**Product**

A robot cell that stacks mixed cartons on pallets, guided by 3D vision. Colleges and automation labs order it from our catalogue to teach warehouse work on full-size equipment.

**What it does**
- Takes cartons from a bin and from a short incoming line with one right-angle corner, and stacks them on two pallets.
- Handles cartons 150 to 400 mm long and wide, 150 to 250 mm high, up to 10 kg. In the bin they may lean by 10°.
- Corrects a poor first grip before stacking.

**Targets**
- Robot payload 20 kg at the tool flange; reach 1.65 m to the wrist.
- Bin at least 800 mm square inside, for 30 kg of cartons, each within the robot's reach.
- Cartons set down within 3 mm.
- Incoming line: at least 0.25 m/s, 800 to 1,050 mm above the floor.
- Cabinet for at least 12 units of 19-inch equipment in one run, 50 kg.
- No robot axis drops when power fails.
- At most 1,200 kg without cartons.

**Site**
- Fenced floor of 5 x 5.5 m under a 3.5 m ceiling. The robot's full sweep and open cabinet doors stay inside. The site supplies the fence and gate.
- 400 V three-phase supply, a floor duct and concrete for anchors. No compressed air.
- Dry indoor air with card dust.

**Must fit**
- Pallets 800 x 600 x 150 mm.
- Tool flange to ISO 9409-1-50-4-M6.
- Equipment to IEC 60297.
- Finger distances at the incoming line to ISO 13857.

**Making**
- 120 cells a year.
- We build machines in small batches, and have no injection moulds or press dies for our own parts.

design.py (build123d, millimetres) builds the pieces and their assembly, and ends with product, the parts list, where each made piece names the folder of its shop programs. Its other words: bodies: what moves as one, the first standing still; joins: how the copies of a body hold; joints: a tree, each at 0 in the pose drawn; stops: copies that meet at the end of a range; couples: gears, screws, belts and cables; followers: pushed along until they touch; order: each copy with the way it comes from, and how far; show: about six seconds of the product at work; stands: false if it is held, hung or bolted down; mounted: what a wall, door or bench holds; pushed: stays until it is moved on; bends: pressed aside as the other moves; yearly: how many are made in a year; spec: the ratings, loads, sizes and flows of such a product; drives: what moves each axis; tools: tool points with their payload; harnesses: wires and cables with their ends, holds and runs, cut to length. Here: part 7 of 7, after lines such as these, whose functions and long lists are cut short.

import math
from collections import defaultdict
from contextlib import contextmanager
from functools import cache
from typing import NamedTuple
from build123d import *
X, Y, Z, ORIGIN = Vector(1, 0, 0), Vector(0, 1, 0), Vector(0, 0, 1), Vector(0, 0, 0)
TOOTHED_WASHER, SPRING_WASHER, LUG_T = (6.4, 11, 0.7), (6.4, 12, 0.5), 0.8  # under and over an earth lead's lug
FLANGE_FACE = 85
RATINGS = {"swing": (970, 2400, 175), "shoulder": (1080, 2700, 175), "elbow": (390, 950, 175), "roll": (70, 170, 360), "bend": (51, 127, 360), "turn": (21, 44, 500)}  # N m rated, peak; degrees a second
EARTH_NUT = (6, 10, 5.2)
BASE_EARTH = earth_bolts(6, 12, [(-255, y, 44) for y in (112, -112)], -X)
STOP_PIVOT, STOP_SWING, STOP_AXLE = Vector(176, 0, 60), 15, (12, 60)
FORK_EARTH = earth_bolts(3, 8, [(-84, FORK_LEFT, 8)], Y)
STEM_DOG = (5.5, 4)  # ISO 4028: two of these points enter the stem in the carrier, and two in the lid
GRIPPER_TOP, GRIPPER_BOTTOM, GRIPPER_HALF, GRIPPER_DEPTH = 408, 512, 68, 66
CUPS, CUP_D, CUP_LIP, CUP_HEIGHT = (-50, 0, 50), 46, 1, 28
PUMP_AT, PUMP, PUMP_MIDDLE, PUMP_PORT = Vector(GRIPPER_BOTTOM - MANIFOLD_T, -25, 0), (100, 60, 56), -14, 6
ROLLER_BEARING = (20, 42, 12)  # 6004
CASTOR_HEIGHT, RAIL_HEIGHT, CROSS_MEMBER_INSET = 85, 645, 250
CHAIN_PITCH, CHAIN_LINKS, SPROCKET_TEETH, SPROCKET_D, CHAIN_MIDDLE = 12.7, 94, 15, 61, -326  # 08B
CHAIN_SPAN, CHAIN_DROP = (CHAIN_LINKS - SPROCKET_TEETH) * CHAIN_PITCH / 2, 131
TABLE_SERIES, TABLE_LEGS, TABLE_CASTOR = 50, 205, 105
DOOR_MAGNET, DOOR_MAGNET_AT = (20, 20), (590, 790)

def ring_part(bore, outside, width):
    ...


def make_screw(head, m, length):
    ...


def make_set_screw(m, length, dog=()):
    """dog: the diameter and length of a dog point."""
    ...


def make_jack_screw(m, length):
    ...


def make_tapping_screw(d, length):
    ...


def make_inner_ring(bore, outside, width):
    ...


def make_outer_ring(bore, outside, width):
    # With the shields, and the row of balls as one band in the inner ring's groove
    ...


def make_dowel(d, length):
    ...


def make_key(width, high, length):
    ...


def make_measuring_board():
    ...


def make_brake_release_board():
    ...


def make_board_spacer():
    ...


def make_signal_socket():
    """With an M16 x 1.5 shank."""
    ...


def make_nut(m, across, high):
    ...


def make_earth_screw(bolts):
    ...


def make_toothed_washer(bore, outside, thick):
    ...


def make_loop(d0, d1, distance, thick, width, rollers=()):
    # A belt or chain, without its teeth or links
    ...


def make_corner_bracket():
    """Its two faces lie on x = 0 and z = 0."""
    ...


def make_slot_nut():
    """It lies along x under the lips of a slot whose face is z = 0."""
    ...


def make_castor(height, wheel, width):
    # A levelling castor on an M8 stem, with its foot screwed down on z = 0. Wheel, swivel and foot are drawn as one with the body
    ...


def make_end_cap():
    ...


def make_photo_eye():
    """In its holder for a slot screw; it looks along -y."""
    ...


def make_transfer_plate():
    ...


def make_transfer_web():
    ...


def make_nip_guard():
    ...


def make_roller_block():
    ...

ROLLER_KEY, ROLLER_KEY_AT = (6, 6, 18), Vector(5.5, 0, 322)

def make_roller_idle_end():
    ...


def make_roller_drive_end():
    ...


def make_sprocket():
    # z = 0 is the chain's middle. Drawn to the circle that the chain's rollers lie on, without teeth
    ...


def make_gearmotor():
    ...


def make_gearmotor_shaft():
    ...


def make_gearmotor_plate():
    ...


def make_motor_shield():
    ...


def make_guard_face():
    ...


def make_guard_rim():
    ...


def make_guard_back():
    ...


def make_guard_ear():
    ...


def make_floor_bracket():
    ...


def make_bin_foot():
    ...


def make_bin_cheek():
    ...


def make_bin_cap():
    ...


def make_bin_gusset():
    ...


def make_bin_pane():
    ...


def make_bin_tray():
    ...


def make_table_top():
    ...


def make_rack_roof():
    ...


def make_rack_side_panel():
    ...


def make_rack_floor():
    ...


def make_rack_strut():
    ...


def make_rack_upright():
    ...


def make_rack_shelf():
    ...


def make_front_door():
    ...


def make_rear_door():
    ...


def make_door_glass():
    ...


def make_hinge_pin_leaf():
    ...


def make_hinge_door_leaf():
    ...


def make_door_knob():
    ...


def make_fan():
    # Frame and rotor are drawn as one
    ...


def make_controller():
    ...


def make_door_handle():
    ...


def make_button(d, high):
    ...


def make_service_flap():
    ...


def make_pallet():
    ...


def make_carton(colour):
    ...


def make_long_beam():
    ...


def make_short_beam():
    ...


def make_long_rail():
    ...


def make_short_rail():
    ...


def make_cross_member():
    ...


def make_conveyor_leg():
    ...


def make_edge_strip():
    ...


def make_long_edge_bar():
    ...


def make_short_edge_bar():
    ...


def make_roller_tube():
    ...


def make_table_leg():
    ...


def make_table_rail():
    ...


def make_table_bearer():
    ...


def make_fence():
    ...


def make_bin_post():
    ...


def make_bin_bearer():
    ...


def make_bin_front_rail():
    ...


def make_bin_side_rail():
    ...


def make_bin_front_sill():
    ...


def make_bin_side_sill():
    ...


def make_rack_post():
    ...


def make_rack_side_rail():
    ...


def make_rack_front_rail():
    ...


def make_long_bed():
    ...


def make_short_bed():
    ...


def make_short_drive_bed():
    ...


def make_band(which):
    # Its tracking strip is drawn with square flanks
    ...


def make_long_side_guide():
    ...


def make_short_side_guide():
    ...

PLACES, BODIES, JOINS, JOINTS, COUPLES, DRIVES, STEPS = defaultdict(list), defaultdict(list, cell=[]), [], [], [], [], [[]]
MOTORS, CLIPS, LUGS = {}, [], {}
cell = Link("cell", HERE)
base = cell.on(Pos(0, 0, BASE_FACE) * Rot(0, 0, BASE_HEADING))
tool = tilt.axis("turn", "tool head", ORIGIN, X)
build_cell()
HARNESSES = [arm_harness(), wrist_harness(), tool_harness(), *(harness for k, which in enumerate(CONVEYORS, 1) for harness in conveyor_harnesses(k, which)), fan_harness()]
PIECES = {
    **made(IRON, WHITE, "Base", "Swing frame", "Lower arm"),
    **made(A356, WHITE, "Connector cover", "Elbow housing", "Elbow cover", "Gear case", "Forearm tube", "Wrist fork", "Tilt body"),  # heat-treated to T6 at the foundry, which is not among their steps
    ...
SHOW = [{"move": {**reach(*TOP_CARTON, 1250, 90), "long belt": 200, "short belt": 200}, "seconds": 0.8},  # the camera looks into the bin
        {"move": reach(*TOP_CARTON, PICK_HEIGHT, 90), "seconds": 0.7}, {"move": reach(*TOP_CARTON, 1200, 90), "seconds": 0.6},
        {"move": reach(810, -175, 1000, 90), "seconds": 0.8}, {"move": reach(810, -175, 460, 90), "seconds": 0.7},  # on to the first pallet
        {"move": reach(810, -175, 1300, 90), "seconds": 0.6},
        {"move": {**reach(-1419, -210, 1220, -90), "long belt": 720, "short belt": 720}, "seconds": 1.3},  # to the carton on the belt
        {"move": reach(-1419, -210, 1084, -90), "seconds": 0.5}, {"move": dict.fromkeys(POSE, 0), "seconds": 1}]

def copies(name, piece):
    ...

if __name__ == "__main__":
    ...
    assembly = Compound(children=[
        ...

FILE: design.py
        *copies("Link socket", make_signal_socket()),  # Link socket
        *copies("Tool socket", make_signal_socket()),  # Tool socket
        *copies("Net socket", make_signal_socket()),  # Net socket
        *copies("Socket nut", make_nut(16, 19, 4)),  # Socket nut
        *copies("Earth nut", make_nut(*EARTH_NUT)),  # Earth nut
        *copies("Toothed washer", make_toothed_washer(*TOOTHED_WASHER)),  # Toothed washer
        *copies("Spring washer", ring_part(*SPRING_WASHER)),  # Spring washer
        *copies("Earth screw M6x12", make_earth_screw(BASE_EARTH)),  # Earth screw M6x12
        *copies("Earth screw M3x8", make_earth_screw(FORK_EARTH)),  # Earth screw M3x8
        *copies("Board spacer", make_board_spacer()),  # Board spacer
        *copies("Measuring board", make_measuring_board()),  # Measuring board
        *copies("Brake release board", make_brake_release_board()),  # Brake release board
        *copies("Long beam", make_long_beam()),  # Long beam
        *copies("Cross member", make_cross_member()),  # Cross member
        *copies("Conveyor leg", make_conveyor_leg()),  # Conveyor leg
        *copies("Long rail", make_long_rail()),  # Long rail
        *copies("Corner bracket", make_corner_bracket()),  # Corner bracket
        *copies("Slot nut", make_slot_nut()),  # Slot nut
        *copies("Conveyor castor", make_castor(CASTOR_HEIGHT, 50, 22)),  # Conveyor castor
        *copies("Floor bracket", make_floor_bracket()),  # Floor bracket
        *copies("Long bed", make_long_bed()),  # Long bed
        *copies("Roller tube", make_roller_tube()),  # Roller tube
        *copies("Roller drive end", make_roller_drive_end()),  # Roller drive end
        *copies("Roller idle end", make_roller_idle_end()),  # Roller idle end
        *copies("Roller block", make_roller_block()),  # Roller block
        *copies("Bearing 6004 outer ring", make_outer_ring(*ROLLER_BEARING)),  # Bearing 6004 outer ring
        *copies("Bearing 6004 inner ring", make_inner_ring(*ROLLER_BEARING)),  # Bearing 6004 inner ring
        *copies("Long band", make_band("Long")),  # Long band
        *copies("Edge strip", make_edge_strip()),  # Edge strip
        *copies("Photo-eye", make_photo_eye()),  # Photo-eye
        *copies("Long edge bar", make_long_edge_bar()),  # Long edge bar
        *copies("Gearmotor plate", make_gearmotor_plate()),  # Gearmotor plate
        *copies("Gearmotor", make_gearmotor()),  # Gearmotor
        *copies("Gearmotor shaft", make_gearmotor_shaft()),  # Gearmotor shaft
        *copies("Motor shield", make_motor_shield()),  # Motor shield
        *copies("Guard back", make_guard_back()),  # Guard back
        *copies("Roller key", make_key(*ROLLER_KEY)),  # Roller key
        *copies("Sprocket", make_sprocket()),  # Sprocket
        *copies("Chain", make_loop(SPROCKET_D - 8, SPROCKET_D - 8, CHAIN_SPAN, 9, 12)),  # Chain
        *copies("Guard face", make_guard_face()),  # Guard face
        *copies("Guard rim", make_guard_rim()),  # Guard rim
        *copies("Guard ear", make_guard_ear()),  # Guard ear
        *copies("Short beam", make_short_beam()),  # Short beam
        *copies("Short rail", make_short_rail()),  # Short rail
        *copies("Short bed", make_short_bed()),  # Short bed
        *copies("Short drive bed", make_short_drive_bed()),  # Short drive bed
        *copies("Short band", make_band("Short")),  # Short band
        *copies("Long side guide", make_long_side_guide()),  # Long side guide
        *copies("Short side guide", make_short_side_guide()),  # Short side guide
        *copies("Transfer plate", make_transfer_plate()),  # Transfer plate
        *copies("Transfer web", make_transfer_web()),  # Transfer web
        *copies("Nip guard", make_nip_guard()),  # Nip guard
        *copies("Short edge bar", make_short_edge_bar()),  # Short edge bar
        *copies("Bin post", make_bin_post()),  # Bin post
        *copies("Bin front rail", make_bin_front_rail()),  # Bin front rail
        *copies("Bin front sill", make_bin_front_sill()),  # Bin front sill
        *copies("Bin gusset", make_bin_gusset()),  # Bin gusset
        *copies("Bin side rail", make_bin_side_rail()),  # Bin side rail
        *copies("Bin side sill", make_bin_side_sill()),  # Bin side sill
        *copies("Bin cheek", make_bin_cheek()),  # Bin cheek
        *copies("Bin foot", make_bin_foot()),  # Bin foot
        *copies("Bin cap", make_bin_cap()),  # Bin cap
        *copies("Bin bearer", make_bin_bearer()),  # Bin bearer
        *copies("Bin tray", make_bin_tray()),  # Bin tray
        *copies("Bin pane", make_bin_pane()),  # Bin pane
        *copies("Table leg", make_table_leg()),  # Table leg
        *copies("Table rail", make_table_rail()),  # Table rail
        *copies("Table bearer", make_table_bearer()),  # Table bearer
        *copies("Table top", make_table_top()),  # Table top
        *copies("Fence", make_fence()),  # Fence
        *copies("Table castor", make_castor(TABLE_CASTOR, 75, 52)),  # Table castor
        *copies("End cap", make_end_cap()),  # End cap
        *copies("Rack post", make_rack_post()),  # Rack post
        *copies("Rack side rail", make_rack_side_rail()),  # Rack side rail
        *copies("Rack strut", make_rack_strut()),  # Rack strut
        *copies("Rack front rail", make_rack_front_rail()),  # Rack front rail
        *copies("Rack floor", make_rack_floor()),  # Rack floor
        *copies("Rack upright", make_rack_upright()),  # Rack upright
        *copies("Rack shelf", make_rack_shelf()),  # Rack shelf
        *copies("Door magnet", make_dowel(*DOOR_MAGNET)),  # Door magnet
        *copies("Front door", make_front_door()),  # Front door
        *copies("Door glass", make_door_glass()),  # Door glass
        *copies("Door knob", make_door_knob()),  # Door knob
        *copies("Hinge pin leaf", make_hinge_pin_leaf()),  # Hinge pin leaf
        *copies("Hinge door leaf", make_hinge_door_leaf()),  # Hinge door leaf
        *copies("Rear door", make_rear_door()),  # Rear door
        *copies("Rack side panel", make_rack_side_panel()),  # Rack side panel
        *copies("Rack roof", make_rack_roof()),  # Rack roof
        *copies("Fan", make_fan()),  # Fan
        *copies("Controller", make_controller()),  # Controller
        *copies("Controller handle", make_door_handle()),  # Controller handle
        *copies("Stop button", make_button(42, 45)),  # Stop button
        *copies("Motors on button", make_button(32, 28)),  # Motors on button
        *copies("Controller plug", make_button(32, 48)),  # Controller plug
        *copies("Pendant socket", make_button(60, 12)),  # Pendant socket
        *copies("Service flap", make_service_flap()),  # Service flap
        *copies("Pallet", make_pallet()),  # Pallet
        *copies("Red carton", make_carton("Red")),  # Red carton
        *copies("Yellow carton", make_carton("Yellow")),  # Yellow carton
        *copies("Green carton", make_carton("Green")),  # Green carton
        *copies("Magenta carton", make_carton("Magenta")),  # Magenta carton
        *copies("Purple carton", make_carton("Purple")),  # Purple carton
        *copies("Orange carton", make_carton("Orange")),  # Orange carton
        *copies("Blue carton", make_carton("Blue")),  # Blue carton
        *copies("Cap screw M6x20", make_screw("Cap", 6, 20)),  # Cap screw M6x20
        *copies("Cap screw M10x40", make_screw("Cap", 10, 40)),  # Cap screw M10x40
        *copies("Cap screw M12x45", make_screw("Cap", 12, 45)),  # Cap screw M12x45
        *copies("Cap screw M5x16", make_screw("Cap", 5, 16)),  # Cap screw M5x16
        *copies("Cap screw M6x70", make_screw("Cap", 6, 70)),  # Cap screw M6x70
        *copies("Button screw M6x12", make_screw("Button", 6, 12)),  # Button screw M6x12
        *copies("Button screw M8x16", make_screw("Button", 8, 16)),  # Button screw M8x16
        *copies("Cap screw M8x25", make_screw("Cap", 8, 25)),  # Cap screw M8x25
        *copies("Cap screw M10x100", make_screw("Cap", 10, 100)),  # Cap screw M10x100
        *copies("Button screw M6x16", make_screw("Button", 6, 16)),  # Button screw M6x16
        *copies("Cap screw M12x40", make_screw("Cap", 12, 40)),  # Cap screw M12x40
        *copies("Cap screw M4x16", make_screw("Cap", 4, 16)),  # Cap screw M4x16
        *copies("Cap screw M6x25", make_screw("Cap", 6, 25)),  # Cap screw M6x25
        *copies("Button screw M5x10", make_screw("Button", 5, 10)),  # Button screw M5x10
        *copies("Cap screw M8x30", make_screw("Cap", 8, 30)),  # Cap screw M8x30
        *copies("Cap screw M8x50", make_screw("Cap", 8, 50)),  # Cap screw M8x50
        *copies("Cap screw M8x40", make_screw("Cap", 8, 40)),  # Cap screw M8x40
        *copies("Cap screw M5x30", make_screw("Cap", 5, 30)),  # Cap screw M5x30
        *copies("Cap screw M2.5x6", make_screw("Cap", 2.5, 6)),  # Cap screw M2.5x6
        *copies("Cap screw M4x25", make_screw("Cap", 4, 25)),  # Cap screw M4x25
        *copies("Cap screw M4x12", make_screw("Cap", 4, 12)),  # Cap screw M4x12
        *copies("Cap screw M5x25", make_screw("Cap", 5, 25)),  # Cap screw M5x25
        *copies("Button screw M4x25", make_screw("Button", 4, 25)),  # Button screw M4x25
        *copies("Button screw M4x10", make_screw("Button", 4, 10)),  # Button screw M4x10
        *copies("Button screw M5x12", make_screw("Button", 5, 12)),  # Button screw M5x12
        *copies("Cap screw M3x8", make_screw("Cap", 3, 8)),  # Cap screw M3x8
        *copies("Cap screw M3x6", make_screw("Cap", 3, 6)),  # Cap screw M3x6
        *copies("Cap screw M6x90", make_screw("Cap", 6, 90)),  # Cap screw M6x90
        *copies("Button screw M8x60", make_screw("Button", 8, 60)),  # Button screw M8x60
        *copies("Jack screw M8x30", make_jack_screw(8, 30)),  # Jack screw M8x30
        *copies("Button screw M8x25", make_screw("Button", 8, 25)),  # Button screw M8x25
        *copies("Button screw M8x18", make_screw("Button", 8, 18)),  # Button screw M8x18
        *copies("Button screw M8x40", make_screw("Button", 8, 40)),  # Button screw M8x40
        *copies("Button screw M6x25", make_screw("Button", 6, 25)),  # Button screw M6x25
        *copies("Set screw M6x10", make_set_screw(6, 10)),  # Set screw M6x10
        *copies("Button screw M8x20", make_screw("Button", 8, 20)),  # Button screw M8x20
        *copies("Tapping screw 4.8x13", make_tapping_screw(4.8, 13)),  # Tapping screw 4.8x13
        *copies("Button screw M8x90", make_screw("Button", 8, 90)),  # Button screw M8x90
        *copies("Button screw M5x25", make_screw("Button", 5, 25)),  # Button screw M5x25
        *copies("Cap screw M16x60", make_screw("Cap", 16, 60)),  # Cap screw M16x60
        *copies("Cap screw M6x30", make_screw("Cap", 6, 30)),  # Cap screw M6x30
        *copies("Set screw M8x20", make_set_screw(8, 20)),  # Set screw M8x20
        *copies("Cap screw M4x35", make_screw("Cap", 4, 35)),  # Cap screw M4x35
        *copies("Cap screw M4x20", make_screw("Cap", 4, 20)),  # Cap screw M4x20
        *copies("Button screw M8x14", make_screw("Button", 8, 14)),  # Button screw M8x14
        *copies("Dog screw M8x20", make_set_screw(8, 20, STEM_DOG)),  # Dog screw M8x20
        *copies("Button screw M8x35", make_screw("Button", 8, 35)),  # Button screw M8x35
        *copies("Cap screw M8x12", make_screw("Cap", 8, 12)),  # Cap screw M8x12
    ])

product = {
    "name": "Palletizing robot cell with 3D vision", "yearly": 120, "pieces": PIECES, "bodies": dict(BODIES), "joins": JOINS, "joints": JOINTS, "couples": COUPLES,
    "followers": [{"joint": "stop pin", "between": ["Stop sleeve-1", "Swing frame-1"], "pushed": True}], "bends": [["Stop ring-1", "Stop pin-1"]],
    "stops": [{"joint": "stop pin", "at": hand * STOP_SWING, "between": ["Stop pin-1", "Base-1"]} for hand in (-1, 1)],
    "drives": [*({"joint": name, "by": list(MOTORS[name]), "rated": rated, "peak": peak, "speed": speed, "brake": True} for name, (rated, peak, speed) in RATINGS.items()), *DRIVES],
    "tools": [{"on": "Tool flange-1", "at": tool.point(X * FLANGE_FACE), "payload_kg": 20}],
    "harnesses": HARNESSES, "order": STEPS[0], "show": SHOW, "stands": False,  # table, rack, controller and pallets stand loose on the floor
    "mounted": ["Floor plate-1", *(f"{name}-{k + 1}" for name in ("Floor bracket", "Bin foot") for k in range(len(PLACES[name])))],  # on floor anchors, which are not drawn
    "spec": {"grams": 1_000_000,
             "flows": [{"of": "air", "bar": 0.9, "in": tool.point(GRIPPER_BOTTOM + 4, y, 0), "out": tool.point(PUMP_AT - X * 10), "bore": 4} for y in CUPS]}}
